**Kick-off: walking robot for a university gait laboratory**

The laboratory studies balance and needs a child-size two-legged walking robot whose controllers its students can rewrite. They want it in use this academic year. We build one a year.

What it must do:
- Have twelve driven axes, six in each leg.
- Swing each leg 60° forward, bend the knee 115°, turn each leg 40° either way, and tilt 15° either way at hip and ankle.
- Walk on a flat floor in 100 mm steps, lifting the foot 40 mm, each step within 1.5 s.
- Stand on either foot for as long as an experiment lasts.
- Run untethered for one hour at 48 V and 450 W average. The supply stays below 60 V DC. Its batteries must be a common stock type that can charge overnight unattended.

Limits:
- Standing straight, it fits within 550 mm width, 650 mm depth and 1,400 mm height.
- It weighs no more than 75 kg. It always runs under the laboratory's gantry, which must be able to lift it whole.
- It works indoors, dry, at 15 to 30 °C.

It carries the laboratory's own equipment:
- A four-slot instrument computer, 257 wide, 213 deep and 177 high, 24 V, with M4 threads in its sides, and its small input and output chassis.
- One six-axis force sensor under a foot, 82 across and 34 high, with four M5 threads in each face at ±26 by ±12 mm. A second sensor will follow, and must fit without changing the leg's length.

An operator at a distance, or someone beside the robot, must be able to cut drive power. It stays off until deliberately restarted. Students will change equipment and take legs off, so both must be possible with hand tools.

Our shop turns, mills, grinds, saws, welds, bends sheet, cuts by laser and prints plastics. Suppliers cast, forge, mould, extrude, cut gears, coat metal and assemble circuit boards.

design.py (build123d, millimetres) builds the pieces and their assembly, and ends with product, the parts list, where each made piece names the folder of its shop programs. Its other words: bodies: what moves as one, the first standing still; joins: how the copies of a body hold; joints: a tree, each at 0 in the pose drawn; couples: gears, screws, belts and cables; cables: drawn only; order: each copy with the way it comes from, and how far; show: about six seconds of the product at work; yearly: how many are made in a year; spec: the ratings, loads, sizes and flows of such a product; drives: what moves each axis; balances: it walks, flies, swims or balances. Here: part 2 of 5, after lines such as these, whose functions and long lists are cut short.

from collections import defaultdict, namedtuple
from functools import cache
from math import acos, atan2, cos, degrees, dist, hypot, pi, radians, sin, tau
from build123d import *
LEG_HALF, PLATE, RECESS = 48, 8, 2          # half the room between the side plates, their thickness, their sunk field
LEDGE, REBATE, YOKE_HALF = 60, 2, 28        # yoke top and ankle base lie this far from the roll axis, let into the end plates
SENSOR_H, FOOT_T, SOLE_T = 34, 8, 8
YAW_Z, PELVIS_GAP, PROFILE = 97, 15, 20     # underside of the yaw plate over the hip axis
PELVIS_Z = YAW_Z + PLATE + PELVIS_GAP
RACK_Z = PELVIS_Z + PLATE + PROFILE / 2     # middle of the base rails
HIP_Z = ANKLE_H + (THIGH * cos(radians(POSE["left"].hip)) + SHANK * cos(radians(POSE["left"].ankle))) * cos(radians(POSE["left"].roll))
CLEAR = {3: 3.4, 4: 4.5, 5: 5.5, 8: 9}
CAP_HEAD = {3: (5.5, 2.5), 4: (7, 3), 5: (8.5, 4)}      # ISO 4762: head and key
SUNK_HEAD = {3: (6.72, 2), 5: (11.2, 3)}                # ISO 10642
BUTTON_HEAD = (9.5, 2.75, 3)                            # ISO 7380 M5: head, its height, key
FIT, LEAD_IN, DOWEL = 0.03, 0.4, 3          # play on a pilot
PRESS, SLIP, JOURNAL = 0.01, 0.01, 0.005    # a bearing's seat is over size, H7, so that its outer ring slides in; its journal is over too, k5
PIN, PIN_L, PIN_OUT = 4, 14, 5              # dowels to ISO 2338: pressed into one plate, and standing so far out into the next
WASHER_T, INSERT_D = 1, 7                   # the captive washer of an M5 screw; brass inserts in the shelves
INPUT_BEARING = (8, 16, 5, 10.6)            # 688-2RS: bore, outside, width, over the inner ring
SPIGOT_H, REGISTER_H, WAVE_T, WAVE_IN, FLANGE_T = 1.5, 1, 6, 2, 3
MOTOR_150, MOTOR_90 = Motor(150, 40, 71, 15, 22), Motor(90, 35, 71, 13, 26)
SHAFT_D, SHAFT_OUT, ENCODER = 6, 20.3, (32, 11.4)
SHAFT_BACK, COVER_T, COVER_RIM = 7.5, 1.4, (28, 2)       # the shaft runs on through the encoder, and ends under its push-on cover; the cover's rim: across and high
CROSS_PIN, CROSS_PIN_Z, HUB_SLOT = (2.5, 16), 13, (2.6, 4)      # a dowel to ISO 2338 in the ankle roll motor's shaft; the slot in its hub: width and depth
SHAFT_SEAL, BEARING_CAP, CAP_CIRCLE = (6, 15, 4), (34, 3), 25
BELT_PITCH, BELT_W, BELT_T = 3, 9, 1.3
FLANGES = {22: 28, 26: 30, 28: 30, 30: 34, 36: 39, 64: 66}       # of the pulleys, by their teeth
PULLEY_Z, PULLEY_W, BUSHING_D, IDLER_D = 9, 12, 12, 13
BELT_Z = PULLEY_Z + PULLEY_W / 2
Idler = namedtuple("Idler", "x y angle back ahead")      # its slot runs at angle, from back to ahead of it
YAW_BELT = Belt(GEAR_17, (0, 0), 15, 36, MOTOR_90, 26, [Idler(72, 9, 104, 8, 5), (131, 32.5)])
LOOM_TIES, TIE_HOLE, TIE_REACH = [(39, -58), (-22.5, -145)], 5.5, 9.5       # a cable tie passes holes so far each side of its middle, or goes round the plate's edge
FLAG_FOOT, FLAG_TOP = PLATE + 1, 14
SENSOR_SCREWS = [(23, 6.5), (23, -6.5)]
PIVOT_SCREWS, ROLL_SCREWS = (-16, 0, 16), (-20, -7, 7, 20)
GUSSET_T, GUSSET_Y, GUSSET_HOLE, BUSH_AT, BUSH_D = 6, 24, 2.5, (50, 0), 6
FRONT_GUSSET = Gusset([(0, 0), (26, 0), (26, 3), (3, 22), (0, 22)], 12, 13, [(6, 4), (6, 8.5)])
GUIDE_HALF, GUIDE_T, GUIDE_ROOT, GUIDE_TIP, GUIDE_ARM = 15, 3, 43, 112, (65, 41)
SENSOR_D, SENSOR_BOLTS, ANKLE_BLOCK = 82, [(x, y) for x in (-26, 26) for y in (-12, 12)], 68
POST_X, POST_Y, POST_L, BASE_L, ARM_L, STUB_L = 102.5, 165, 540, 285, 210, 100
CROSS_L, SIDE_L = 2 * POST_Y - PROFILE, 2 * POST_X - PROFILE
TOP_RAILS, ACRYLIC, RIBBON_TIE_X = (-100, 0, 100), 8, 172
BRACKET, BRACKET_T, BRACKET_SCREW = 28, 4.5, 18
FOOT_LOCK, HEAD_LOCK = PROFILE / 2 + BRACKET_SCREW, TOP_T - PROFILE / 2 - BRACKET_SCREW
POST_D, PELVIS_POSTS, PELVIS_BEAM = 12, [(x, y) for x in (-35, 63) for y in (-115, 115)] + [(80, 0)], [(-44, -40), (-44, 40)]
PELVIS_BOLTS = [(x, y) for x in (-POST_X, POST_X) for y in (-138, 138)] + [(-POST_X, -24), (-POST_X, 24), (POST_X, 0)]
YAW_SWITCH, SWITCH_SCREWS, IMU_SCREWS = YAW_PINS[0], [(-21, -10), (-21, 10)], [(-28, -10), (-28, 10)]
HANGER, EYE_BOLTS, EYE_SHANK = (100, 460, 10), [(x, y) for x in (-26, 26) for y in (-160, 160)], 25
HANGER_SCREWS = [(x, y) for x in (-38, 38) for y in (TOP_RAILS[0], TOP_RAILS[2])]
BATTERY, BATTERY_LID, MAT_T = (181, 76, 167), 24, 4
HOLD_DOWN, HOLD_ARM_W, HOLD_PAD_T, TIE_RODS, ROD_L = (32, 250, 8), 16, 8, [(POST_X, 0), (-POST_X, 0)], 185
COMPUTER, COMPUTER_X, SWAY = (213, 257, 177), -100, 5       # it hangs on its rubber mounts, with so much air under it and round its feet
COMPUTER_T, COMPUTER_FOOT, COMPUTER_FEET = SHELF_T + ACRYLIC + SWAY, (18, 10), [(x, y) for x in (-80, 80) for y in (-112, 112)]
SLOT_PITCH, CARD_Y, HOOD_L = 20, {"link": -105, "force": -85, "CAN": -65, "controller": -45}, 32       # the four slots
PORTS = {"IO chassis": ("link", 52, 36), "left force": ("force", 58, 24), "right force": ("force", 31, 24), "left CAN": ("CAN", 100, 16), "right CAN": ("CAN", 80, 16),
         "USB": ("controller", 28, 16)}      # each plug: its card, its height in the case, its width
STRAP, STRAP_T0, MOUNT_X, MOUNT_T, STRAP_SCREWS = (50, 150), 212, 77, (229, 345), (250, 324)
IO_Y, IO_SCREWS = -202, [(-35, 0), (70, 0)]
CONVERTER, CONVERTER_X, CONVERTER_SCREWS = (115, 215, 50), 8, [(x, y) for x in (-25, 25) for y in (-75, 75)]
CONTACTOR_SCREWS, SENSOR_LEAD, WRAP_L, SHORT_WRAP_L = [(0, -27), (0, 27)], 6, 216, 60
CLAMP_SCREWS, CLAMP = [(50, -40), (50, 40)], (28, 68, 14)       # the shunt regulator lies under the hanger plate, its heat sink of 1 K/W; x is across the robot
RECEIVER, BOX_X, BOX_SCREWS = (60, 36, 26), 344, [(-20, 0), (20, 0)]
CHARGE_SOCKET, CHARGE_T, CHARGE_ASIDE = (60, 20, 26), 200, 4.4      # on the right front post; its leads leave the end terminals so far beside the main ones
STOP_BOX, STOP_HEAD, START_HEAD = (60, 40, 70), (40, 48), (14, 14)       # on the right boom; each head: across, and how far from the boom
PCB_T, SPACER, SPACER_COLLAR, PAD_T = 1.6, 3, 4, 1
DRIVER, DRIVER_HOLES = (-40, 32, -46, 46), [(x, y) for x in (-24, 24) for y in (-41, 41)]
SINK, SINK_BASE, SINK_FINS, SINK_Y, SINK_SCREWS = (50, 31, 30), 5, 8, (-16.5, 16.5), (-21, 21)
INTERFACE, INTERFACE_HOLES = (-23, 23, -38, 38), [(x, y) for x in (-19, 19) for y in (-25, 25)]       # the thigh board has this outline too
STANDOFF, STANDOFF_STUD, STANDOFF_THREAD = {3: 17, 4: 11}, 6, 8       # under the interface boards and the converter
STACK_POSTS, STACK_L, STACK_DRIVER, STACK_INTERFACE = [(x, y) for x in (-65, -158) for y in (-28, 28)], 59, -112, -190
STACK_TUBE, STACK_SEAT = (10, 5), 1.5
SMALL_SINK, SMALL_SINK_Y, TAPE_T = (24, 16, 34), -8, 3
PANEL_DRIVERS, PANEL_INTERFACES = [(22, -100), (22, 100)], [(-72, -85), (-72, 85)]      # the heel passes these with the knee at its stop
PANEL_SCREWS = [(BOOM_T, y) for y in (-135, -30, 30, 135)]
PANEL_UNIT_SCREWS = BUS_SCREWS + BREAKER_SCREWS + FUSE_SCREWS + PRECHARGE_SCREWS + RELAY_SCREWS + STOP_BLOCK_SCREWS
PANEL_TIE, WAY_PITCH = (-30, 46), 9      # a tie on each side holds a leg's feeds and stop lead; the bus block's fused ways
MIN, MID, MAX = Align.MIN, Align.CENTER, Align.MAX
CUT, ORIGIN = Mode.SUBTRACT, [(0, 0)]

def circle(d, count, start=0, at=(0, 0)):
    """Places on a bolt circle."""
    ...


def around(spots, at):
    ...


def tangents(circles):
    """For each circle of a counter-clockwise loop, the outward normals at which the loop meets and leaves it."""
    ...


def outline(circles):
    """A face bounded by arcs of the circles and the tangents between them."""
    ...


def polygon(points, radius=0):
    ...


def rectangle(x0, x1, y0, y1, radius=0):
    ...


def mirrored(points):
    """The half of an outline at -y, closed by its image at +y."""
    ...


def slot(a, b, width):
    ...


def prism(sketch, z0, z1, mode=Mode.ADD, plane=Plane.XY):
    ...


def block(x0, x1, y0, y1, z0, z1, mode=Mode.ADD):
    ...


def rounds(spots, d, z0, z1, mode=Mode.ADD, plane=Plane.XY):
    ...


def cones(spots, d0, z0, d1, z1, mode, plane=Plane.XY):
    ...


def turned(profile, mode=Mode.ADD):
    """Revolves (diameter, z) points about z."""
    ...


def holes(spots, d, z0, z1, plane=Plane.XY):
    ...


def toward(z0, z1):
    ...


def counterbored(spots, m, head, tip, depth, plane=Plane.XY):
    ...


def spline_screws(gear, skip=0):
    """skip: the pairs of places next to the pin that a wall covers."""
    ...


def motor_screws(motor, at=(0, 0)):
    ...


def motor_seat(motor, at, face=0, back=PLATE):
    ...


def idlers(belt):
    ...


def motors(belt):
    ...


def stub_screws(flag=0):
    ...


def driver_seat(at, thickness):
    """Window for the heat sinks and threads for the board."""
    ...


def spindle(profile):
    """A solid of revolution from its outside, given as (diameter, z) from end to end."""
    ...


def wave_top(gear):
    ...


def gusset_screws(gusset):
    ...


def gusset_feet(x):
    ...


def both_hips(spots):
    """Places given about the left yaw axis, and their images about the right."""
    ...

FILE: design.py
def make_pelvis_plate():
    edge = POST_X + PROFILE / 2
    with BuildPart() as plate:
        prism(polygon(mirrored([(-edge, -150), (edge, -150), (edge, -72), (154, -72)]), 8), 0, PLATE)
        for at in both_hips(motors(YAW_BELT)):
            holes([at], MOTOR_90.d + 1, PLATE - 1, PLATE)
            motor_seat(MOTOR_90, at, PLATE - 1, 0)
        holes(both_hips(ORIGIN), 44, 0, PLATE)
        for window in [(-88, -54, -135, -12), (-88, -54, 12, 135), (-30, 66, -46, -12), (-30, 66, 12, 46), (32, 88, -102, -54), (32, 88, 54, 102), (-20, 50, -138, -110), (-20, 50, 110, 138)]:
            prism(rectangle(*window, 10), 0, PLATE, CUT)
        counterbored(PELVIS_POSTS + PELVIS_BEAM, 5, PLATE, 0, 5)
        holes(PELVIS_BOLTS, CLEAR[5], 0, PLATE)
    return plate.part


def make_pelvis_post():
    with BuildPart() as post:
        rounds(ORIGIN, POST_D, 0, PELVIS_GAP)
        holes(ORIGIN, CLEAR[5], 0, PELVIS_GAP)
    return post.part


def make_pelvis_beam():
    x = PELVIS_BEAM[0][0]
    with BuildPart() as beam:
        block(x - 7.5, x + 7.5, -52, 52, 0, PELVIS_GAP)
        holes(PELVIS_BEAM, CLEAR[5], 0, PELVIS_GAP)
    return beam.part


SLOT_SECTION = [(-3.6, 10), (-3.1, 9.5), (-3.1, 8.2), (-5.5, 8.2), (-5.5, 6.7), (-2.7, 3.9)]     # slot 6, half of it
PROFILE_BORE = 4.2


def profile_points():
    side = [(-9.2, 10)] + SLOT_SECTION + [(-x, y) for x, y in reversed(SLOT_SECTION)] + [(9.2, 10)]
    return [p for a, b in ((1, 0), (0, 1), (-1, 0), (0, -1)) for p in [(a * x + b * y, a * y - b * x) for x, y in side]][::-1]


@cache
def make_rail(length):
    with BuildPart() as rail:
        prism(polygon(profile_points()), -length / 2, length / 2)
        holes(ORIGIN, PROFILE_BORE, -length / 2, length / 2)
    return rail.part


def post_locks():
    """Heights of the two holes in a post, from its middle: the one along x, the one along y."""
    return [t - PROFILE / 2 - POST_L / 2 for t in (FOOT_LOCK, HEAD_LOCK)]


def make_post():
    foot, head = post_locks()
    with BuildPart() as post:
        add(make_rail(POST_L))
        holes([(0, foot)], CLEAR[5], -PROFILE, PROFILE, Plane.YZ)
        holes([(0, head)], CLEAR[5], -PROFILE, PROFILE, Plane.XZ)
    return post.part


def make_hanger():
    x, y, t = HANGER
    with BuildPart() as plate:
        prism(rectangle(-x / 2, x / 2, -y / 2, y / 2, 2), 0, t)
        for side in (1, -1):
            prism(slot((-24, side * (y / 2 - 20)), (24, side * (y / 2 - 20)), 12), 0, t, CUT)     # for a sling
        holes(EYE_BOLTS, CLEAR[8], 0, t)
        holes(HANGER_SCREWS, CLEAR[5], 0, t)
        holes(CONTACTOR_SCREWS + [(b, a) for a, b in CLAMP_SCREWS], 4, 0, t)
    return plate.part


def shelf_screws():
    inside = POST_X - PROFILE / 2 - BRACKET_SCREW
    return [(x, y) for x in (-inside, inside) for y in (-POST_Y, POST_Y)] + upper_shelf_screws()[:2]


def upper_shelf_screws():
    inside = CROSS_L / 2 - BRACKET_SCREW
    return [(x, y) for x in (-POST_X, POST_X) for y in (-inside, inside)]


def make_shelf():
    x, between, y = POST_X + PROFILE / 2, SIDE_L / 2 - 0.5, CROSS_L / 2 - 0.5
    half = [(x, -y), (x, y), (between, y), (between, POST_Y + PROFILE / 2)]
    with BuildPart() as shelf:
        prism(polygon([(between, IO_Y - 48), (between, -y)] + half + [(-a, b) for a, b in reversed(half)] + [(-between, -y), (-between, IO_Y - 48)]), 0, ACRYLIC)
        holes(shelf_screws(), INSERT_D, 0, ACRYLIC)
        holes(around(IO_SCREWS, (0, IO_Y)), CLEAR[4], 0, ACRYLIC)
        prism(rectangle(-65, 65, -95, 95, 15), 0, ACRYLIC, CUT)     # air for the computer
        holes(COMPUTER_FEET, COMPUTER_FOOT[0] + 2 * SWAY, 0, ACRYLIC)
    return shelf.part


def make_upper_shelf():
    x, y = POST_X + PROFILE / 2, CROSS_L / 2 - 0.5
    with BuildPart() as shelf:
        prism(rectangle(-x, x, -y, y, 2), 0, ACRYLIC)
        holes(upper_shelf_screws(), INSERT_D, 0, ACRYLIC)
        holes(around(CONVERTER_SCREWS, (CONVERTER_X, 0)), CLEAR[4], 0, ACRYLIC)
    return shelf.part


def make_computer_strap():
    edge, middle = POST_X + PROFILE / 2, STRAP_T0 + STRAP[1] / 2
    with BuildPart() as strap:
        prism(rectangle(edge - STRAP[0], edge, -STRAP[1] / 2, STRAP[1] / 2, 3), 0, ACRYLIC)
        holes([(POST_X, t - middle) for t in STRAP_SCREWS], CLEAR[5], 0, ACRYLIC)
        holes([(MOUNT_X, t - middle) for t in MOUNT_T], CLEAR[4], 0, ACRYLIC)
    return strap.part


def make_battery_mat():
    with BuildPart() as mat:
        prism(rectangle(-BATTERY[0] / 2, BATTERY[0] / 2, -150, 150, 5), 0, MAT_T)
    return mat.part


def make_hold_down():
    """Its arms are forked, so it slides onto the rear rod; the front rod then shuts it in."""
    (x, y, t), arm, reach = HOLD_DOWN, HOLD_ARM_W / 2, POST_X + PROFILE / 2
    quarter = [(x / 2, -y / 2), (x / 2, -arm), (reach, -arm)]
    with BuildPart() as bar:
        prism(polygon(mirrored([(-a, b) for a, b in reversed(quarter)] + quarter), 3), 0, t)
        for rod, _ in TIE_RODS:
            prism(slot((rod - toward(0, rod), 0), (2 * rod, 0), CLEAR[5]), 0, t, CUT)
    return bar.part


def make_hold_down_pad():
    x, y, _ = HOLD_DOWN
    with BuildPart() as pad:
        prism(rectangle(-x / 2, x / 2, -y / 2, y / 2, 3), 0, HOLD_PAD_T)
    return pad.part


# ---------------------------------------------------------------- Electronics

def make_board_panel():
    with BuildPart() as panel:
        prism(rectangle(-108, 56, -150, 150, 5), 0, ACRYLIC)
        for at in PANEL_DRIVERS:
            driver_seat(at, ACRYLIC)
        holes([p for at in PANEL_INTERFACES for p in around(INTERFACE_HOLES, at)], 3, 0, ACRYLIC)
        holes(PANEL_UNIT_SCREWS, 4, 0, ACRYLIC)
        holes(PANEL_SCREWS, CLEAR[5], 0, ACRYLIC)
        holes(mirrored(around([(0, -TIE_REACH), (0, TIE_REACH)], PANEL_TIE)), TIE_HOLE, 0, ACRYLIC)
    return panel.part


def make_driver_frame():
    with BuildPart() as frame:
        prism(polygon(mirrored([(STACK_INTERFACE - 24, -30), (-165, -30), (-165, -46), (-80, -46), (-58, -34)]), 3), 0, ACRYLIC)       # the clipped upper corners pass the pelvis when the hip is rolled
        driver_seat((STACK_DRIVER, 0), ACRYLIC)
        prism(rectangle(STACK_INTERFACE - 14, STACK_INTERFACE + 14, -17, 17, 4), 0, ACRYLIC, CUT)
        holes(around(INTERFACE_HOLES, (STACK_INTERFACE, 0)), 3, 0, ACRYLIC)
        holes(STACK_POSTS, CLEAR[4], 0, ACRYLIC)
    return frame.part


def make_stack_post():
    with BuildPart() as post:
        rounds(ORIGIN, STACK_TUBE[0], -STACK_SEAT, STACK_L)
        holes(ORIGIN, STACK_TUBE[1], -STACK_SEAT, STACK_L)
    return post.part


def sink_points():
    _, width, height = SINK
    fin = 1.2
    edges = [-width / 2 + k * (width - fin) / (SINK_FINS - 1) for k in range(SINK_FINS)]
    comb = [p for y in edges for p in ((y, SINK_BASE), (y, height), (y + fin, height), (y + fin, SINK_BASE))]
    return ([(-width / 2, 0)] + comb[1:-1] + [(width / 2, 0)])[::-1]


def make_heat_sink():
    with BuildPart() as sink:
        prism(polygon(sink_points()), -SINK[0] / 2, SINK[0] / 2, plane=Plane.YZ)
        holes([(x, 0) for x in SINK_SCREWS], 3, 0, SINK_BASE)
    return sink.part


def sink_screws():
    return [(x, y) for x in SINK_SCREWS for y in SINK_Y]


def make_driver_board():
    with BuildPart() as board:
        prism(rectangle(*DRIVER), 0, PCB_T)
        holes(sink_screws(), 3.2, 0, PCB_T)
        holes(DRIVER_HOLES, SPACER_COLLAR, 0, PCB_T)
    return board.part


def make_interface_board():
    with BuildPart() as board:
        prism(rectangle(*INTERFACE), 0, PCB_T)
        holes(INTERFACE_HOLES, 3.2, 0, PCB_T)
    return board.part


# ---------------------------------------------------------------- Bought parts

def hexagon(flats):
    return polygon(circle(flats / cos(pi / 6), 6))


def make_cap_screw(m, length):
    head, key = CAP_HEAD[m]
    with BuildPart() as screw:
        turned([(0, -length), (0.78 * m, -length), (m, 0.11 * m - length), (m, 0), (head, 0), (head, m), (0, m)])
        prism(hexagon(key), 0.45 * m, m, CUT)
    return screw.part


def make_sunk_screw(m, length):
    head, key = SUNK_HEAD[m]
    with BuildPart() as screw:
        turned([(0, -length), (0.8 * m, -length), (m, 0.1 * m - length), (m, (m - head) / 2), (head, 0), (0, 0)])
        prism(hexagon(key), -0.44 * m, 0, CUT)
    return screw.part


def make_button_screw(m, length):
    head, height, key = BUTTON_HEAD
    with BuildPart() as screw:
        turned([(0, -length), (0.76 * m, -length), (m, 0.12 * m - length), (m, 0), (head, 0), (head, 0.4), (0.9 * head, 1.1), (0.4 * head, height), (0, height)])
        prism(hexagon(key), 0.8, height, CUT)
    return screw.part


def make_washer_screw(m, length):
    """z = 0 is the underside of its captive washer."""
    with BuildPart() as screw:
        with Locations((0, 0, WASHER_T)):
            add(make_cap_screw(m, length))
        rounds(ORIGIN, 2 * m, 0, WASHER_T)
    return screw.part


def make_rod(m, length):
    with BuildPart() as rod:
        spindle([(0.78 * m, -length), (m, 0.12 * m - length), (m, 0)])
    return rod.part


def make_nut(m, flats, height, collar=0):
    with BuildPart() as nut:
        prism(hexagon(flats), 0, height)
        if collar:
            cones(ORIGIN, flats - 0.4, height, flats - 1.4, height + collar, Mode.ADD)
        holes(ORIGIN, m, 0, height + collar)
    return nut.part


def make_standoff(m):
    with BuildPart() as standoff:
        prism(hexagon(CAP_HEAD[m][0]), 0, STANDOFF[m])
        rounds(ORIGIN, m, -STANDOFF_STUD, 0)
        holes(ORIGIN, m, STANDOFF[m] - STANDOFF_THREAD, STANDOFF[m])
    return standoff.part


def make_board_spacer():
    with BuildPart() as spacer:
        rounds(ORIGIN, 6, 0, SPACER)
        rounds(ORIGIN, SPACER_COLLAR + 0.08, SPACER, SPACER + PCB_T - 0.1)
        holes(ORIGIN, 3.2, 0, SPACER + PCB_T)
    return spacer.part


def make_dowel(d, length):
    with BuildPart() as dowel:
        turned([(0, 0), (0.8 * d, 0), (d, 0.1 * d), (d, length - 0.1 * d), (0.8 * d, length), (0, length)])
    return dowel.part


def make_diamond_pin():
    """Its free half is relieved to two lands 0.6 wide, so that it clocks the gear and leaves the centring to the register: it may lie 0.06 off toward the axis."""
    with BuildPart() as pin:
        add(make_dowel(DOWEL + PRESS, 8))
        for side in (1, -1):
            prism(polygon([(side * x, side * y) for x, y in ((0.25, -1.6), (2, -1.6), (2, 1.6), (0.25, 1.6), (1, 0))]), 4, 8, CUT)
    return pin.part


def make_shaft_seal():
    bore, outside, height = SHAFT_SEAL
    with BuildPart() as seal:
        turned([(bore + 1, 0), (outside + 0.15, 0), (outside + 0.15, height), (outside - 2, height), (outside - 2, 1.2), (bore + 3, 1.2), (bore + 3, height - 0.5), (bore + 0.8, height - 0.5), (bore - 0.2, height - 1.2)])
    return seal.part


def make_ring(bore, outside, height):
    with BuildPart() as ring:
        rounds(ORIGIN, outside, 0, height)
        holes(ORIGIN, bore, 0, height)
    return ring.part


def make_inner_ring(bearing):
    return make_ring(bearing[0], bearing[3], bearing[2])


def make_outer_ring(bearing):
    return make_ring(bearing[3] + 0.4, bearing[1], bearing[2])


def make_flexspline(gear):
    """The hat-shaped flexspline on the outer ring of the cross roller bearing."""
    mouth = WAVE_IN - gear.length - 0.3
    with BuildPart() as ring:
        turned([(gear.spigot, 0), (gear.outside, 0), (gear.outside, -gear.ring), (gear.spline + 0.2, -gear.ring), (gear.spline + 0.2, -2.8), (gear.cup, -2.8),
                (gear.cup, mouth), (gear.cup - 1.2, mouth), (gear.cup - 1.2, -2), (gear.spigot, -2)])
        holes(circle(gear.circle, gear.bolts), gear.screw + 0.5, -gear.ring, 0)
    return ring.part


def spline_thread(gear):
    return 10.5 if gear.screw == 4 else 8 if gear.series == "SHG" else 6


def make_circular_spline(gear):
    """The toothed inner ring of the cross roller bearing."""
    end = -gear.length
    with BuildPart() as ring:
        turned([(gear.register, end), (gear.spline, end), (gear.spline, -3), (gear.cup + 0.2, -3), (gear.cup + 0.2, end + 1.3), (gear.register, end + 1.3)])
        holes(spline_screws(gear), gear.screw, end, end + spline_thread(gear))
        holes([(gear.spline_circle / 2, 0)], DOWEL + 0.04, end, end + 5)
    return ring.part


def make_wave_generator(gear):
    top = wave_top(gear)
    with BuildPart() as cam:
        rounds(ORIGIN, gear.cup - 1.4, top - WAVE_T, top)
        holes(ORIGIN, gear.bore, top - WAVE_T, top)
        holes(circle(gear.hub_circle, 4, 45), 3, top - WAVE_T, top)
    return cam.part


def make_motor_case(motor):   # with the encoder as part of it
    back, floor = COVER_T - motor.length - ENCODER[1], -motor.length - SHAFT_BACK
    with BuildPart() as case:
        turned([(SHAFT_D + 0.06, 2), (motor.pilot - FIT, 2), (motor.pilot - FIT, 0), (motor.d - 4, 0), (motor.d, -0.6), (motor.d, -motor.length), (ENCODER[0], -motor.length), (ENCODER[0], back),
                (COVER_RIM[0], back), (COVER_RIM[0], floor), (SHAFT_D + 0.06, floor), (SHAFT_D + 0.06, -60), (motor.d - 7, -60), (motor.d - 7, -8), (SHAFT_D + 0.06, -8)])
        holes(motor_screws(motor), 3, -6, 0)
    return case.part


def make_encoder_cover():
    """z = 0 is its outer face."""
    rim, top = COVER_RIM[0], COVER_T + COVER_RIM[1]
    with BuildPart() as cover:
        spindle([(ENCODER[0], 0), (ENCODER[0], COVER_T), (rim, COVER_T), (rim, top - LEAD_IN), (rim - 2 * LEAD_IN, top)])
        holes(ORIGIN, rim - 2 * COVER_T, COVER_T, top)
    return cover.part


def make_motor_rotor(motor):
    end = -motor.length - SHAFT_BACK
    with BuildPart() as rotor:
        turned([(0, end), (SHAFT_D, end), (SHAFT_D, -59.8), (motor.d - 8, -59.8), (motor.d - 8, -8.2), (SHAFT_D, -8.2), (SHAFT_D, SHAFT_OUT - 0.4), (SHAFT_D - 0.8, SHAFT_OUT), (0, SHAFT_OUT)])
        if motor is MOTOR_150:
            holes([(0, CROSS_PIN_Z)], CROSS_PIN[0] + 2 * SLIP, -SHAFT_D, SHAFT_D, Plane.YZ)
    return rotor.part


def pulley_radius(teeth):
    return teeth * BELT_PITCH / tau - 0.38


def make_pulley(teeth, flanged=True):
    r, top = pulley_radius(teeth), PULLEY_Z + PULLEY_W
    with BuildPart() as pulley:
        rounds(ORIGIN, 2 * r, PULLEY_Z, top)
        holes(circle(2 * r - 0.5, teeth), 1.9, PULLEY_Z, top)
        if flanged:
            rounds(ORIGIN, FLANGES[teeth], PULLEY_Z, PULLEY_Z + 1)
            rounds(ORIGIN, FLANGES[teeth], top - 1, top)
        holes(ORIGIN, BUSHING_D, PULLEY_Z, top)
    return pulley.part


def make_bushing_sleeve():
    """As its screws have spread it."""
    top, bore, outside = PULLEY_Z + PULLEY_W, SHAFT_D - FIT, BUSHING_D + FIT
    with BuildPart() as sleeve:
        turned([(bore, PULLEY_Z + 1), (outside, PULLEY_Z + 1), (outside, top), (22, top), (22, top + 1), (bore, top + 1)])
        rounds(circle(16, 4), 2.5, top + 1, top + 3.5)
        rounds(circle(16, 4), 4.5, top + 3.5, top + 6)
        holes(circle(16, 4), 2.1, top + 5, top + 6)
        prism(slot((0, 0), circle(24, 1, 45)[0], 0.6), PULLEY_Z, top + 1, CUT)      # the slit that lets it close on the shaft
    return sleeve.part


def make_bushing_collar():
    top = PULLEY_Z + PULLEY_W
    with BuildPart() as collar:
        rounds(ORIGIN, 23, top + 1, top + 3.5)
        holes(circle(16, 4), 2.6, top + 1, top + 3.5)
    return collar.part


def make_idler_stud():
    foot, top = PLATE - RECESS, PULLEY_Z + PULLEY_W - 0.5
    with BuildPart() as stud:
        turned([(0, 0.2), (4, 0.2), (4, foot), (8, foot), (8, PULLEY_Z + 0.7), (6, PULLEY_Z + 0.7), (6, top), (7.5, top), (7.5, top + 2.5), (0, top + 2.5)])
        prism(hexagon(3), top, top + 2.5, CUT)
    return stud.part


def make_idler_roller():
    with BuildPart() as roller:
        rounds(ORIGIN, IDLER_D, PULLEY_Z + 0.8, PULLEY_Z + PULLEY_W - 0.6)
        holes(ORIGIN, 6.06, PULLEY_Z, PULLEY_Z + PULLEY_W)
    return roller.part


def belt_path(belt, out):
    """The loop that lies so far outside the belt's toothed side."""
    return [(*belt.at, pulley_radius(belt.teeth) + out)] + [(w.x, w.y, out - BELT_T - IDLER_D / 2) if isinstance(w, Idler) else (*w, pulley_radius(belt.motor_teeth) + out) for w in belt.wheels]


def belt_length(belt):
    """The nearest stock length along the pitch line; the idlers take up the rest."""
    path = belt_path(belt, 0.38)
    length = sum(c[2] * (leaves - meets) + (dist(c[:2], n[:2]) ** 2 - (c[2] - n[2]) ** 2) ** 0.5 for c, n, (meets, leaves) in zip(path, path[1:] + path[:1], tangents(path)))
    return BELT_PITCH * round(length / BELT_PITCH)


def make_belt(belt):   # drawn without its teeth
    with BuildPart() as loop:
        prism(outline(belt_path(belt, BELT_T)), -BELT_W / 2, BELT_W / 2)
        prism(outline(belt_path(belt, 0)), -BELT_W / 2, BELT_W / 2, CUT)
    return loop.part


def make_home_sensor():
    with BuildPart() as sensor:
        prism(rectangle(19.5, 26.5, -10, 10, 3), PLATE, PLATE + 3)
        block(6, 27, -3.2, 3.2, PLATE + 0.5, PLATE + 10)
        block(9.3, 13.5, -3.2, 3.2, PLATE, FLAG_TOP + 1, CUT)
        block(6, 13.5, -3.2, 3.2, PLATE, PLATE + 2, CUT)
        block(27, 36, -2.5, 2.5, PLATE + 2, PLATE + 7)
        holes(SENSOR_SCREWS, 3.2, PLATE, PLATE + 3)
    return sensor.part


def make_cable_bush(hole, length):
    with BuildPart() as bush:
        turned([(hole - 2, 0), (hole + 0.2, 0), (hole + 0.2, length), (hole + 2, length), (hole + 2, length + 1), (hole - 2, length + 1)])
    return bush.part


def make_yaw_switch():
    with BuildPart() as switch:
        block(-25, -17, -13, 13, -5, 0)
        block(-17, 3, -4, 4, -6, 0)
        holes(SWITCH_SCREWS, 3.2, -5, 0)
    return switch.part


def make_imu():
    x = IMU_SCREWS[0][0]
    with BuildPart() as unit:
        block(x - 18, x + 4, -14, 14, -5, 0)
        block(x - 18, x - 4, -13, 13, -20, -5)
        holes(IMU_SCREWS, 3.2, -5, 0)
    return unit.part


def make_force_sensor():
    with BuildPart() as sensor:
        rounds(ORIGIN, SENSOR_D, 0, SENSOR_H)
        block(-14, 14, 30, 56, 3, SENSOR_H)
        holes(SENSOR_BOLTS, 5, 0, 10)
        holes(SENSOR_BOLTS, 5, SENSOR_H - 10, SENSOR_H)
    return sensor.part


def make_sensor_plug():
    with BuildPart() as plug:
        prism(polygon(mirrored([(-58, -16), (-40, -16), (-22, -6), (-16, -6)]), 2), 0, 15)
        rounds([(0, 7.5)], 7, -17, 16, plane=Plane.YZ)
        prism(rectangle(-9, 9, 3.5, 11.5, 2), -64, -57, plane=Plane.YZ)
        rounds([(side * 12.5, 7.5) for side in (1, -1)], 3, -63, -57, plane=Plane.YZ)       # its jack screws, and their heads
        rounds([(side * 12.5, 7.5) for side in (1, -1)], 5.5, -42, -26, plane=Plane.YZ)
    return plug.part


def make_plug_tape():
    with BuildPart() as tape:
        prism(outline([(0, 7.5, 3.8), (-9.8, 6.3, -6), (-22, 0.15, 0.15), (22, 0.15, 0.15), (9.8, 6.3, -6)]), -12, 12, plane=Plane.YZ)
        prism(outline([(0, 7.5, 3.5), (-3, 0, 0.5), (3, 0, 0.5)]), -12, 12, CUT, Plane.YZ)
    return tape.part


def make_corner_bracket():
    with BuildPart() as bracket:
        prism(polygon([(0, 0), (BRACKET, 0), (BRACKET, BRACKET_T), (BRACKET_T, BRACKET), (0, BRACKET)]), -PROFILE / 2, PROFILE / 2, plane=Plane.XZ)
        block(BRACKET_T, BRACKET, -7.5, 7.5, BRACKET_T, BRACKET, CUT)
        prism(slot((10, 0), (BRACKET_SCREW + 1, 0), CLEAR[5]), 0, BRACKET_T, CUT)
        prism(slot((0, 10), (0, BRACKET_SCREW + 1), CLEAR[5]), 0, BRACKET_T, CUT, Plane.YZ)
    return bracket.part


def make_slot_nut():
    """z = 0 is the profile's face, x runs along the slot. A sprung ball on the slot's floor keeps it where it is put."""
    half = [(3, -0.6), (3, -1.8), (5, -1.8), (5, -3.3), (3, -5.3)]
    with BuildPart() as nut:
        prism(polygon(half + [(-y, z) for y, z in reversed(half)]), -5, 6, plane=Plane.YZ)
        with Locations((4.3, 0, -4.9)):
            Sphere(1.2)
        holes(ORIGIN, 5, -6, 0)
    return nut.part


def make_wrap(length, thickness):
    """Tape or a strap wound round a profile."""
    with BuildPart() as wrap:
        prism(rectangle(*[s * (PROFILE / 2 + thickness) for s in (-1, 1, -1, 1)], thickness), -length / 2, length / 2)
        block(-PROFILE / 2, PROFILE / 2, -PROFILE / 2, PROFILE / 2, -length, length, CUT)
    return wrap.part


def make_strip(x, y, thickness):
    with BuildPart() as strip:
        block(-x / 2, x / 2, -y / 2, y / 2, 0, thickness)
    return strip.part


def make_loom_tie():
    """A cable tie through a plate, round the cables on its face."""
    with BuildPart() as tie:
        prism(rectangle(-9.3, 9.3, -1, PLATE + 8, 1.2), -1.8, 1.8)
        block(-8.3, 8.3, 0, PLATE + 7, -2, 2, CUT)
        block(9.3, 13, PLATE + 3, PLATE + 8, -2.5, 2.5)
    return tie.part


def make_guide_tie():
    """A cable tie round the loom guide and the leads on it; y = 0 is the guide's underside."""
    half, top = GUIDE_HALF - 1, GUIDE_T + SENSOR_LEAD + 0.2
    with BuildPart() as tie:
        prism(rectangle(-half - 1, half + 1, -1, top + 1, 1), -1.8, 1.8)
        block(-half, half, 0, top, -2, 2, CUT)
        block(half + 1, half + 5, top - 4, top + 1, -2.5, 2.5)
    return tie.part


def make_spiral_wrap(length):   # it is left off the bends between its two straight runs
    radius, pitch = 4.2, 12
    with BuildPart() as wrap:
        with BuildLine() as path:
            Helix(pitch, length - pitch, radius, center=(0, 0, (pitch - length) / 2))
        with BuildSketch(Plane.XZ) as band, Locations((radius, (pitch - length) / 2)):
            Rectangle(1, pitch - 1.5)
        sweep(band.sketch, path.line, is_frenet=True)
    return wrap.part


def make_rail_tie():
    """A cable tie round a profile and the ribbon on its -y face."""
    half = PROFILE / 2
    with BuildPart() as tie:
        prism(rectangle(-half - 1, half + 1, -half - 4, half + 1, 1), -1.8, 1.8)
        block(-half, half, -half - 3, half, -2, 2, CUT)
        block(half + 1, half + 5, -half - 4, -half + 1, -2.5, 2.5)
    return tie.part


def make_motor_tie():
    r = MOTOR_150.d / 2
    with BuildPart() as tie:
        prism(outline([(0, 0, r + 1), (0, r + 1.6, 2.8)]), -1.8, 1.8)
        prism(outline([(0, 0, r), (0, r + 1.6, 1.8)]), -2, 2, CUT)
        block(-2.5, 2.5, r + 4, r + 7.5, -2.5, 2.5)
    return tie.part

def make_ferrite():
    with BuildPart() as sleeve:
        turned([(SENSOR_LEAD, -12), (14, -12), (17, -10), (17, 10), (14, 12), (SENSOR_LEAD, 12)])
    return sleeve.part


def make_line_plug():
    """One hood of a plug and socket that hang in a cable."""
    with BuildPart() as plug:
        prism(polygon([(-15, 0.5), (15, 0.5), (15, 14), (7, 28), (-7, 28), (-15, 14)], 2), -7.5, 7.5, plane=Plane.YZ)
        holes(ORIGIN, SENSOR_LEAD, 0, 28)
    return plug.part


def make_motor_plug():
    with BuildPart() as plug:
        prism(rectangle(-4.5, 4.5, -7, 7, 1), -10, 10)
        block(-5.5, -4.5, -2, 2, -6, 4)
        holes(ORIGIN, 5.4, -10, 10)
    return plug.part


def make_battery_fuse():
    with BuildPart() as holder:
        turned([(5, -28), (11, -28), (18, -20), (18, 20), (11, 28), (5, 28)])
    return holder.part


def make_boom_box(size):
    """z = 0 lies on the boom."""
    x, y, z = size
    with BuildPart() as box:
        prism(rectangle(-x / 2, x / 2, -y / 2, y / 2, 4), 0, z)
        counterbored(BOX_SCREWS, 5, z, 0, z - BRACKET_T)
    return box.part


def make_receiver_aerial():
    x, _, z = RECEIVER
    with BuildPart() as aerial:
        rounds([(-4, z / 2 + 2)], 12, -x / 2 - 4, -x / 2, plane=Plane.YZ)
        rounds([(-4, z / 2 + 2)], 20, -x / 2 - 10, -x / 2 - 4, plane=Plane.YZ)
    return aerial.part


def make_receiver_socket():
    x, _, z = RECEIVER
    with BuildPart() as socket:
        rounds([(0, z / 2)], 16, x / 2, x / 2 + 3, plane=Plane.YZ)
        rounds([(0, z / 2)], 12, x / 2 + 3, x / 2 + 10, plane=Plane.YZ)
    return socket.part


def make_stop_button():
    """It faces aft, past the boom's end, with nothing in a palm's way."""
    (d, z), face = STOP_HEAD, STOP_BOX[0] / 2
    with BuildPart() as button:
        rounds([(0, z)], 22, face, face + 12, plane=Plane.YZ)
        rounds([(0, z)], d, face + 12, face + 24, plane=Plane.YZ)
        fillet(button.edges().group_by(Axis.X)[-1], 6)
    return button.part


def make_start_button():
    (d, z), face = START_HEAD, STOP_BOX[0] / 2
    with BuildPart() as button:
        rounds([(0, z)], d, face, face + 4, plane=Plane.YZ)
    return button.part


def make_eye_bolt():
    with BuildPart() as bolt:
        turned([(0, -EYE_SHANK), (8, -EYE_SHANK), (8, 0), (20, 0), (20, 3), (12, 7), (0, 7)])
        with Locations(Pos(0, 0, 18) * Rot(90, 0, 0)):
            Torus(14, 4)
    return bolt.part


def make_battery_case():
    x, y, z = BATTERY
    with BuildPart() as case:
        prism(rectangle(-x / 2 + 0.5, x / 2 - 0.5, -y / 2 + 0.5, y / 2 - 0.5, 3), 0, z - BATTERY_LID)
    return case.part


BATTERY_POLES, POLE_WELL = [(side * (BATTERY[0] / 2 - 8), 22) for side in (-1, 1)], 14


def make_battery_lid():   # the leads' lugs and bolts are left out
    x, y, z = BATTERY
    with BuildPart() as lid:
        prism(rectangle(-x / 2, x / 2, -y / 2, y / 2, 3), z - BATTERY_LID, z - POLE_WELL)
        prism(rectangle(1 - x / 2, x / 2 - 1, 1 - y / 2, y / 2 - 1, 2), z - POLE_WELL, z)
        for px, py in BATTERY_POLES:
            block(px - 10, px + 10, py - 12, y / 2, z - POLE_WELL, z, CUT)
        with BuildSketch(Plane.XY.offset(z)) as seam, Locations((0, -14)):      # round the cover of the valves
            RectangleRounded(x - 20, 30, 3)
            RectangleRounded(x - 22, 28, 2, mode=CUT)
        extrude(seam.sketch, amount=-0.5, mode=CUT)
    return lid.part


def make_battery_terminal():
    with BuildPart() as tab:
        block(-1, 1, -6, 6, 0, POLE_WELL - 2)
        holes([(0, POLE_WELL / 2)], 5.5, -1, 1, Plane.YZ)
    return tab.part


def make_terminal_cover(charging=False):
    """Its foot is taped to the lid, to the left and right of the tab; inside is room for the lug's bolt."""
    top = POLE_WELL - 1.2
    with BuildPart() as cover:
        block(-7.7, 7.7, -7.2, 7.2, 0, POLE_WELL)
        block(-7.7, 7.7, -11.5, 11.5, 0, 1.2)
        block(-6.5, 6.5, -6.2, 6.2, 0, top, CUT)
        holes(ORIGIN, 6, top, POLE_WELL)
        if charging:
            holes([(0, CHARGE_ASIDE)], 4, top, POLE_WELL)
    return cover.part


def make_charging_socket():
    """It faces forward; the clipped corner of its mouth lets the plug in one way only."""
    face = CHARGE_SOCKET[1] / 2
    with BuildPart() as socket:
        add(make_boom_box(CHARGE_SOCKET))
        prism(polygon([(-13, 6), (13, 6), (13, 20), (-9, 20), (-13, 16)]), face - 14, face, CUT, Plane.XZ)
        rounds([(-6, 13), (6, 13)], 4, face - 15, face - 5, plane=Plane.XZ)
    return socket.part


def make_charging_fuse():
    with BuildPart() as holder:
        turned([(3, -20), (7, -20), (10, -15), (10, 15), (7, 20), (3, 20)])
    return holder.part


FAN_AT, FAN_D = (-77, 67), 76


def computer_mounts():
    return [(x - COMPUTER_X, t - COMPUTER_T) for x in (-MOUNT_X, MOUNT_X) for t in MOUNT_T]


def make_computer_case():
    """x = 0 is the face with the fan; the cards face the other way."""
    x, y, z = COMPUTER
    with BuildPart() as case:
        block(0, x, -y / 2, y / 2, 0, z)
        block(1.5, x, 6 - y / 2, y / 2 - 6, 1.5, z - 1.5, CUT)
        prism(polygon([(-116, 26), (-37, 26), (-37, 147), (-50, 160), (-103, 160), (-116, 147)]), 0, 0.7, CUT, Plane.YZ)      # the supply's plate lies back
        holes([(113 - 7 * k - 3.5 * (row % 2), z - 20 - 6.3 * row) for row in range(4) for k in range(18)], 4.2, 0, 1.5, Plane.YZ)
        with BuildSketch(Plane.YZ) as grille:
            with Locations(FAN_AT):
                for r in (FAN_D / 2, 30, 22):
                    Circle(r)
                    Circle(r - 5.5, mode=CUT)
                Rectangle(FAN_D + 2, 2.5, mode=CUT)
                Rectangle(2.5, FAN_D + 2, mode=CUT)
        extrude(amount=1.5, mode=CUT)
        prism(rectangle(-106, -82, 116, 152, 3), 0, 1.5, CUT, Plane.YZ)
        prism(rectangle(-67, -56, 120, 148, 2), 0, 1.5, CUT, Plane.YZ)
        prism(rectangle(48, 56, 28, 33), 0, 1.5, CUT, Plane.YZ)
        rounds([(101, z - 8), (-27, z - 8), (-114, z - 8), (-40, z - 18), (-27, z - 33), (-27, 42), (-40, 20), (-104, 20), (-26, 14)], 5.5, -1, 0, plane=Plane.YZ)
        rounds(circle(16, 4, at=FAN_AT) + [(-94, 156), (-94, 112), (-61.5, 151), (-61.5, 117)], 4.5, -0.5, 0.7, plane=Plane.YZ)
        rounds([(60, 30.5), (44, 30.5)], 3.5, -0.5, 0, plane=Plane.YZ)
        prism(rectangle(-51, -45, 120, 142, 1), -3, 0.7, plane=Plane.YZ)       # fuse holder
        block(0, 0.5, 3 - y / 2, y / 2 - 3, z - 14.6, z - 14, CUT)      # the seam under the top cover's lip
        for side in (1, -1):
            wall = side * y / 2
            block(0, 0.5, wall - side * 2.4, wall - side * 3, 0, z, CUT)      # and those of the side walls
            holes(computer_mounts(), 4, wall, wall - side * 6, Plane.XZ)
            holes([(8, 30), (8, 68), (8, 170), (18, 30), (18, 68), (x - 22, 170)], 3, wall, wall - side * 3, Plane.XZ)
            rounds([(42, 86), (x - 34, 162), (x - 34, 150)], 5.5, wall, wall + side * 0.8, plane=Plane.XZ)
    return case.part


def make_computer_cards():   # supply, fan, backplane and cards as one block
    x, y, z = COMPUTER
    with BuildPart() as cards:
        block(3, x, 6 - y / 2, y / 2 - 6, 1.5, z - 1.5)
        prism(rectangle(-105.5, -82.5, 116.5, 151.5, 3), -3, 3, plane=Plane.YZ)
        prism(rectangle(-103, -85, 122, 146, 2), -3, 1, CUT, Plane.YZ)
        prism(rectangle(-66.5, -56.5, 120.5, 147.5, 2), -6, 3, plane=Plane.YZ)
        rounds([(-98, 127), (-90, 134), (-98, 141)], 2.5, -2, 1, plane=Plane.YZ)       # the mains inlet's pins
        block(-2, 3, 50, 53, 29, 32)        # the fan's switch
        for name, slot_y in CARD_Y.items():     # face plates and ejector handles; the controller is four slots wide
            block(x, x + 1, slot_y - SLOT_PITCH / 2 + 0.3, slot_y + SLOT_PITCH * (3.5 if name == "controller" else 0.5) - 0.3, 4, z - 40)
            block(x, x + 20, slot_y - 8, slot_y + 8, 6, 14)
        for name, height, width in PORTS.values():
            block(x, x + HOOD_L, CARD_Y[name] - 7, CARD_Y[name] + 7, height - width / 2, height + width / 2)
    return cards.part


def make_computer_foot():
    d, height = COMPUTER_FOOT
    with BuildPart() as foot:
        spindle([(d - 2, -height), (d, 0)])
    return foot.part


def make_rubber_mount():
    length = CROSS_L / 2 - ACRYLIC - COMPUTER[1] / 2
    with BuildPart() as mount:
        turned([(0, -5), (4, -5), (4, 0), (14, 0), (14, 4), (8, 7), (8, length - 7), (14, length - 4), (14, length), (4, length), (4, length - 5.5), (0, length - 5.5)])
    return mount.part


def make_io_chassis():
    with BuildPart() as chassis:
        prism(polygon([(-54, 0), (90, 0), (90, 12), (54, 12), (54, 58), (-54, 58)]), -46, 46, plane=Plane.XZ)
        holes([(x, 44) for x in (-36, -12, 36)], 9, 44, 46, Plane.XZ)
        prism(rectangle(6, 18, 36, 80, 2), 46, 47, plane=Plane.XZ)      # the tab that keeps the module in, and its screw
        rounds([(12, 44)], 6, 47, 49, plane=Plane.XZ)
        holes([(-4, 44)], 4, -54, -52, Plane.YZ)
        rounds([(-22, 20)], 6, -56, -54, plane=Plane.YZ)       # its earth screw
        holes(IO_SCREWS, 4, 0, 7)
    return chassis.part


def make_io_module():
    with BuildPart() as module:
        block(1, 23, -44, 40, 58, 88)
        block(6, 18, -34, 30, 88, 100)
    return module.part


def make_io_plug():
    with BuildPart() as plug:
        prism(rectangle(62, 76, -40, 6, 2), 12, 76)
        prism(rectangle(66, 72, 36, 56, 1), 39, 40, CUT, Plane.XZ)
    return plug.part


def make_converter():
    x, y, z = CONVERTER
    with BuildPart() as box:
        prism(rectangle(-x / 2, x / 2, -y / 2, y / 2, 1), 0, z)
        for slot_y in (98, 91, 84, 7, 0):
            prism(slot((slot_y, 12), (slot_y, 36), 3), -x / 2, 3 - x / 2, CUT, Plane.YZ)
        holes([(30 - 7 * k, 5) for k in range(16)], 3.5, -x / 2, 3 - x / 2, Plane.YZ)
        holes([(90, 44), (75, 38), (-48, 45), (-76, 39), (-18, 26), (-46, 26), (-74, 26)], 4, -x / 2, 3 - x / 2, Plane.YZ)
        holes([(-24, 18), (4, 18), (32, 18), (46, 43)], 4, y / 2 - 4, y / 2, Plane.XZ)
        block(-45, 45, y / 2, y / 2 + 14, 4, 20)
        holes(CONVERTER_SCREWS, 4, 0, 8)
    return box.part


def make_flanged_box(screws, size, toggle=False):   # terminal screws and fuses are left out
    """A contactor, relay, breaker, resistor, regulator, fuse holder or terminal block with a screw in each ear."""
    (x, y), (w, l, h) = screws[1], size
    with BuildPart() as box:
        prism(rectangle(x - w / 2, x + w / 2, -l / 2, l / 2, 2), 0, h)
        prism(slot((x, -y), (x, y), 10), 0, 3)
        holes(screws, CLEAR[4], 0, 3)
        if toggle:
            block(x - 4, x + 4, 1, 6, h, h + 10)
    return box.part


def make_small_sink():
    x, y, z = SMALL_SINK
    with BuildPart() as sink:
        block(-x / 2, x / 2, -y / 2, y / 2, 0, z)
        with GridLocations(1, y / 4, 1, 3), Locations((0, 0, 4)):
            Box(x, 2.6, z, align=(MID, MID, MIN), mode=CUT)
    return sink.part


def make_thermal_pad():
    with BuildPart() as pad:
        block(-SINK[0] / 2, SINK[0] / 2, -SINK[1] / 2, SINK[1] / 2, 0, PAD_T)
        holes([(x, 0) for x in SINK_SCREWS], 3.2, 0, PAD_T)
    return pad.part


# ---------------------------------------------------------------- Where each copy lies, what holds it, and when it goes in

PLACES, BODIES = defaultdict(list), defaultdict(list, torso=[])
JOINS, JOINTS, COUPLES, DRIVES, ORDER, TIES = [], [], [], [], [], []
UP, DOWN, FORE, AFT, LEFT, RIGHT = (0, 0, 1), (0, 0, -1), (-1, 0, 0), (1, 0, 0), (0, -1, 0), (0, 1, 0)
OUT, IN, OVER = LEFT, RIGHT, Rot(180, 0, 0)
LOCKED = ", thread lock"
CLEAR_OF = 400      # a part that has come this far is clear of its group


def facing(origin, z, x=None):
    return Plane(origin=origin, z_dir=z, x_dir=x or ((1, 0, 0) if abs(z[0]) < 0.5 else (0, 0, 1))).location


class Site:
    """A frame on a body. Places are given as on the left leg; with hand = -1 they are mirrored for the right."""

    def __init__(self, body, frame, hand=1):
        self.body, self.frame, self.hand = body, frame, hand

    def at(self, place):
        if self.hand < 0:
            (x, y, z), (a, b, c) = place.position, place.orientation
            place = Location((x, -y, z), (-a, b, -c))
        return Site(self.body, self.frame * place, self.hand)

    def on(self, body):
        return Site(body, self.frame, self.hand)

    def unmirrored(self):
        return Site(self.body, self.frame)

    def point(self, x=0, y=0, z=0):
        return [round(v, 4) for v in (self.frame * Pos(x, self.hand * y, z)).position]

    def way(self, way):
        return [round(v, 7) for v in (self.frame * Pos(way[0], self.hand * way[1], way[2])).position - self.frame.position]

    def put(self, piece, place=Location(), flat=False):
        """Adds a copy and gives its name. A flat piece is turned over for the right leg."""
        frame = self.at(place).frame
        PLACES[piece].append(frame * OVER if flat and self.hand < 0 else frame)
        BODIES[self.body].append(copy := f"{piece}-{len(PLACES[piece])}")
        return copy

    def step(self, copies, way, travel=CLEAR_OF, then=None):
        """The way out of a place; then: a second move, for what comes in from the side."""
        step = {"put": [copies] if isinstance(copies, str) else copies}
        if then:
            return step | {"path": [self.way(tuple(Vector(way) * travel)), self.way(then)]}
        return step | {"from": self.way(way), "travel": travel}

    def fit(self, piece, spots, way, travel, then=None):
        return self.step([self.put(piece, facing(p, way)) for p in spots], way, travel, then)

    def screws(self, m, length, spots, way=UP, kind="Screw", travel=None, then=None, dry=False):
        """Screws whose heads bear at the spots and look along way. Thread lock crazes acrylic and ABS, so those near them go in dry."""
        return self.fit(f"{kind} M{m}x{length}" + ("" if dry else LOCKED), spots, way, travel or length + m + 3, then)


def level(spots, z):
    return [(x, y, z) for x, y in spots]


def first(copy):
    return {"put": [copy]}


def group(name, steps):
    ORDER.append({"group": name, "steps": steps})
    return "@" + name


def join(a, b, how):
    JOINS.append([a, b, how])


def spins(name, site, carrier):
    """A body that turns without end about the site's z."""
    JOINTS.append({"name": name, "type": "hinge", "on": carrier, "moves": name, "at": site.point(), "axis": site.way(UP)})
    return site.on(name)


def pressed(site, piece, spots, way, into, travel=25):
    step = site.fit(piece, spots, way, travel)
    for copy in step["put"]:
        join(copy, into, "press")
    return step


def edge_dowels(site, plate, spots):
    """Dowels in both side edges of a cross plate; spots are (x, z) on the link."""
    return [pressed(site, "Dowel 4x14", [(x, way[1] * (LEG_HALF + PIN_OUT - PIN_L), z) for x, z in spots], way, plate) for way in (OUT, IN)]


def bearing(kind, seat_site, shaft_site, shaft, z, way):
    """It is pressed on its journal by the inner ring; the outer ring slides into its seat."""
    outer, inner = seat_site.put(f"{kind} bearing outer ring", Pos(0, 0, z)), shaft_site.put(f"{kind} bearing inner ring", Pos(0, 0, z))
    join(inner, shaft, "press")
    return seat_site.step([outer, inner], way, 30)


def pulley(site, piece, shaft):
    wheel, sleeve, collar = site.put(piece), site.put("Keyless bushing sleeve"), site.put("Keyless bushing collar")
    join(sleeve, wheel, "press")
    join(sleeve, shaft, "press")
    return wheel, site.step([sleeve, collar], UP, 30)


def motor(name, site, kind):
    """A motor whose face lies at z = 0, its shaft along z; the steps that fit it, and its encoder's cover."""
    turning = spins(name, site, site.body)
    case, rotor = site.put(f"Motor {kind.watts} W case"), turning.put(f"Motor {kind.watts} W rotor")
    cover = site.put(f"Motor {kind.watts} W cover", Pos(0, 0, -kind.length - ENCODER[1]))
    return turning, case, rotor, site.step([case, rotor], DOWN, 130), site.step(cover, DOWN, 30)


class Drive:
    """A strain wave gear between a plate (site, z = 0 on its inner face) and a driven link (output, the same place on that link).
    grip: the driven link's wall under the heads of the output screws."""

    def __init__(self, name, gear, site, output, driven, clock, grip, bolt=30, skip=0):
        self.name, self.gear, self.site, self.output = name, gear, site, output
        self.flexspline, self.spline = site.put(f"Gear {gear.name} flexspline", Rot(0, 0, clock)), output.put(f"Gear {gear.name} circular spline")
        self.mount = [site.step([self.flexspline, self.spline], DOWN, 60), site.screws(gear.screw, bolt, level(circle(gear.circle, gear.bolts, clock), -gear.ring), DOWN)]
        self.pin = pressed(output, "Diamond pin", [(gear.spline_circle / 2, 0, -gear.length - 4)], UP, driven)
        length = 2 * int((grip + spline_thread(gear) - 1) / 2)
        self.fasten = output.screws(gear.screw, length, level(spline_screws(gear, skip), -gear.length - grip), DOWN, travel=length + 14)

    def cam(self, turning, hub):
        self.wave = turning.put(f"Gear {self.gear.name} wave generator")
        return [first(hub), turning.step(self.wave, DOWN, 40), turning.screws(3, 8, level(circle(self.gear.hub_circle, 4, 45), wave_top(self.gear) + FLANGE_T))]

    def belted(self, belt, label, far_motor=None):
        """Idlers, gear, input shaft, motors and belt. The wave generator enters the mounted gear by its toothed mouth.
        The pulleys are laid in the belt and go on with it, the idlers slack, so it is never levered over a flange.
        The encoders' covers go on last: an anvil backs each motor's shaft at its rear end while the bushing goes on, so no force passes the motor's bearings.
        far_motor: it stands on another plate, and its pulley, which has no flanges, is lowered into the belt."""
        site, gear = self.site, self.gear
        self.input = turning = spins(f"{self.name} input", site, site.body)
        shaft = turning.put(f"Input shaft {gear.name}")
        cam = group(f"{self.name} input shaft", [*self.cam(turning, shaft), bearing("Input", site, turning, shaft, 0, UP),
                                                 bearing("Input", self.output, turning, shaft, -gear.length - INPUT_BEARING[2], DOWN)])
        flat = site.at(Pos(-belt.at[0], -belt.at[1]))
        band = flat.put(f"{label} belt", Pos(0, 0, BELT_Z), flat=True)
        wheel, bushing = pulley(turning, f"Pulley {belt.teeth} teeth", shaft)
        self.steps, self.far_steps, wheels, bushings, covers = [], [], [wheel], [bushing], []
        for k, idler in enumerate(idlers(belt), 1):
            here = flat.at(Pos(idler.x, idler.y) * Rot(0, 0, idler.angle))
            roller = spins(f"{self.name} idler {k}", here, site.body).put("Idler roller")
            self.steps += [here.step(here.put("Nut M4", Pos(0, 0, 0.2)), DOWN, 10), here.step([here.put("Idler stud"), roller], UP, 30)]
            COUPLES.append({"follows": f"{self.name} idler {k}", "drive": turning.body, "between": [roller, wheel], "belt": band, "crossed": True})
        self.steps += [*self.mount, site.step(cam, DOWN, 70)]
        self.motors = [far_motor] if far_motor else [flat.at(Pos(*at)) for at in motors(belt)]
        for k, here in enumerate(self.motors, 1):
            rotor_site, case, rotor, step, cover = motor(f"{self.name} motor {k}", here, belt.motor)
            small, bushing = pulley(rotor_site, "Yaw motor pulley" if far_motor else f"Pulley {belt.motor_teeth} teeth", rotor)
            steps = [step, here.screws(3, 8, level(motor_screws(belt.motor), 3))]
            if far_motor:
                self.far_steps += [*steps, here.step(small, UP, 30), bushing, cover]
            else:
                self.steps += steps
                wheels.append(small)
                bushings.append(bushing)
                covers.append(cover)
            self.by = [case, rotor]
            COUPLES.append({"follows": rotor_site.body, "drive": turning.body, "between": [small, wheel], "belt": band})
        self.steps += [site.step(group(f"{self.name} belt", [{"put": wheels}, {"put": [band], "in_place": "wound"}]), UP, 30), *bushings, *covers]
        return self

    def drives(self, joint, rated, peak, speed):
        """The circular spline turns with the input, ratio + 1 times slower; seen from it, the flexspline turns back.
        rated: the motor's lasting torque at 70% efficiency, which the gear bears as its average load. peak: where the driver limits the current.
        On one foot the hip roll carries 58 N m and the knee 50. The ankle roll carries 14 at the gait's lean of 10 degrees, and its full rating or a little over at 8."""
        same = Vector(joint["axis"]).dot(Vector(self.site.way(UP))) > 0
        carrier = next(j["on"] for j in JOINTS if j["name"] == self.input.body)
        ratio = self.gear.ratio + 1 if carrier == self.site.body else -self.gear.ratio
        ratio *= (1 if same else -1) * (1 if carrier == joint["on"] else -1)
        other = self.spline if carrier == self.site.body else self.flexspline
        COUPLES.insert(0, {"follows": self.input.body, "drive": joint["name"], "ratio": ratio, "between": [self.wave, other], "unit": True})
        DRIVES.append({"joint": joint["name"], "by": self.by, "rated": rated, "peak": peak, "speed": speed, "brake": False})


class Pivot:
    """The undriven side of a joint: z = 0 on the plate's inner face, x toward the home sensor.
    The flag's edge passes the sensor when the joint is bent by home.
    The bearing's outer ring is wetted with retaining compound, and the plate is screwed tight before that sets."""

    def __init__(self, plate, plate_site, stub_site, home=0):
        self.site, stub_site = plate_site, stub_site.at(Rot(0, 0, 90 - home))
        stub = stub_site.put("Pivot stub")
        rings = bearing("Pivot", plate_site, stub_site, stub, 0, UP)
        join(rings["put"][0], plate, "glue")
        fitted = group(f"{stub} with bearing", [first(stub), rings])
        self.stub_steps = [stub_site.step(fitted, UP, 30), stub_site.screws(3, 10, level(stub_screws(), -1), kind="Sunk screw")]
        self.sensor = [plate_site.step(plate_site.put("Home sensor"), UP, 20), plate_site.screws(3, 8, level(SENSOR_SCREWS, PLATE + 3))]


def driver(name, site, on_acrylic=True):
    """A bridge board with its heat sinks, standing on the face z = 0 of a frame; the sinks reach through its window."""
    site = site.unmirrored()
    board = site.put("Driver board", Pos(0, 0, SPACER))
    spacers = [site.put("Spacer 3", Pos(*at)) for at in DRIVER_HOLES]
    for spacer in spacers:
        join(spacer, board, "press")
    module = group(name, [first(board), site.step(spacers, DOWN, 10), site.step([site.put("Thermal pad", Pos(0, y, SPACER - PAD_T)) for y in SINK_Y], DOWN, 10),
                          site.step([site.put("Heat sink", Pos(0, y, SPACER - PAD_T) * OVER) for y in SINK_Y], DOWN, 10),
                          site.screws(3, 8, level(sink_screws(), SPACER + PCB_T))])
    return [site.step(module, UP, 50), site.screws(3, 12, level(DRIVER_HOLES, SPACER + PCB_T), dry=on_acrylic)]


def interface(site, piece):
    """The board, and the steps that stand it on a frame."""
    site = site.unmirrored()
    board = site.put(piece, Pos(0, 0, STANDOFF[3]))
    return board, [site.fit("Standoff M3", level(INTERFACE_HOLES, 0), UP, 12), site.step(board, UP, 30), site.screws(3, 8, level(INTERFACE_HOLES, STANDOFF[3] + PCB_T), dry=True)]


def gussets(site, gusset, piece, x, back):
    """Two gussets on a yoke bar (site: z = 0 on its face toward the block), against the end plate at x."""
    copies = [site.put(piece, facing((x, y, 0), (0, back, 0), (back, 0, 0)), flat=True) for y in (-GUSSET_Y, GUSSET_Y)]
    return [site.step(copies, DOWN, 30), site.screws(3, 12, level(gusset_feet(x + back * gusset.along), PLATE - 3.2))]


def cable_bush(site, plate, hole=BUSH_D, at=BUSH_AT):
    bush = site.put(f"Cable bush {hole}", Pos(*at))
    join(bush, plate, "press")
    return site.step(bush, UP, 15)


def loom_tie(site, plate, place, piece="Loom tie", how="linked"):
    """It closes to a ring through the plate's holes, or round the guide, and is drawn tight when the robot is wired."""
    tie = site.put(piece, place, flat=True)
    join(tie, plate, how)
    TIES.append({"put": [tie], "in_place": "tied"})


def end_screws(front, rear, screws):
    return [front.screws(3, 12, [(LEDGE + PLATE / 2, y, PLATE - 3.2) for y in PIVOT_SCREWS]), front.screws(3, 14, level(gusset_screws(FRONT_GUSSET), PLATE)),
            rear.screws(4, 16, [(LEDGE + PLATE / 2, y, PLATE) for y in screws])]


TORSO = Site("torso", Pos(0, 0, HIP_Z))
RACK = TORSO.at(Pos(0, 0, RACK_Z))
YAW_PLATE, PELVIS_PLATE = TORSO.put("Yaw plate", Pos(0, 0, YAW_Z)), TORSO.put("Pelvis plate", Pos(0, 0, PELVIS_Z))
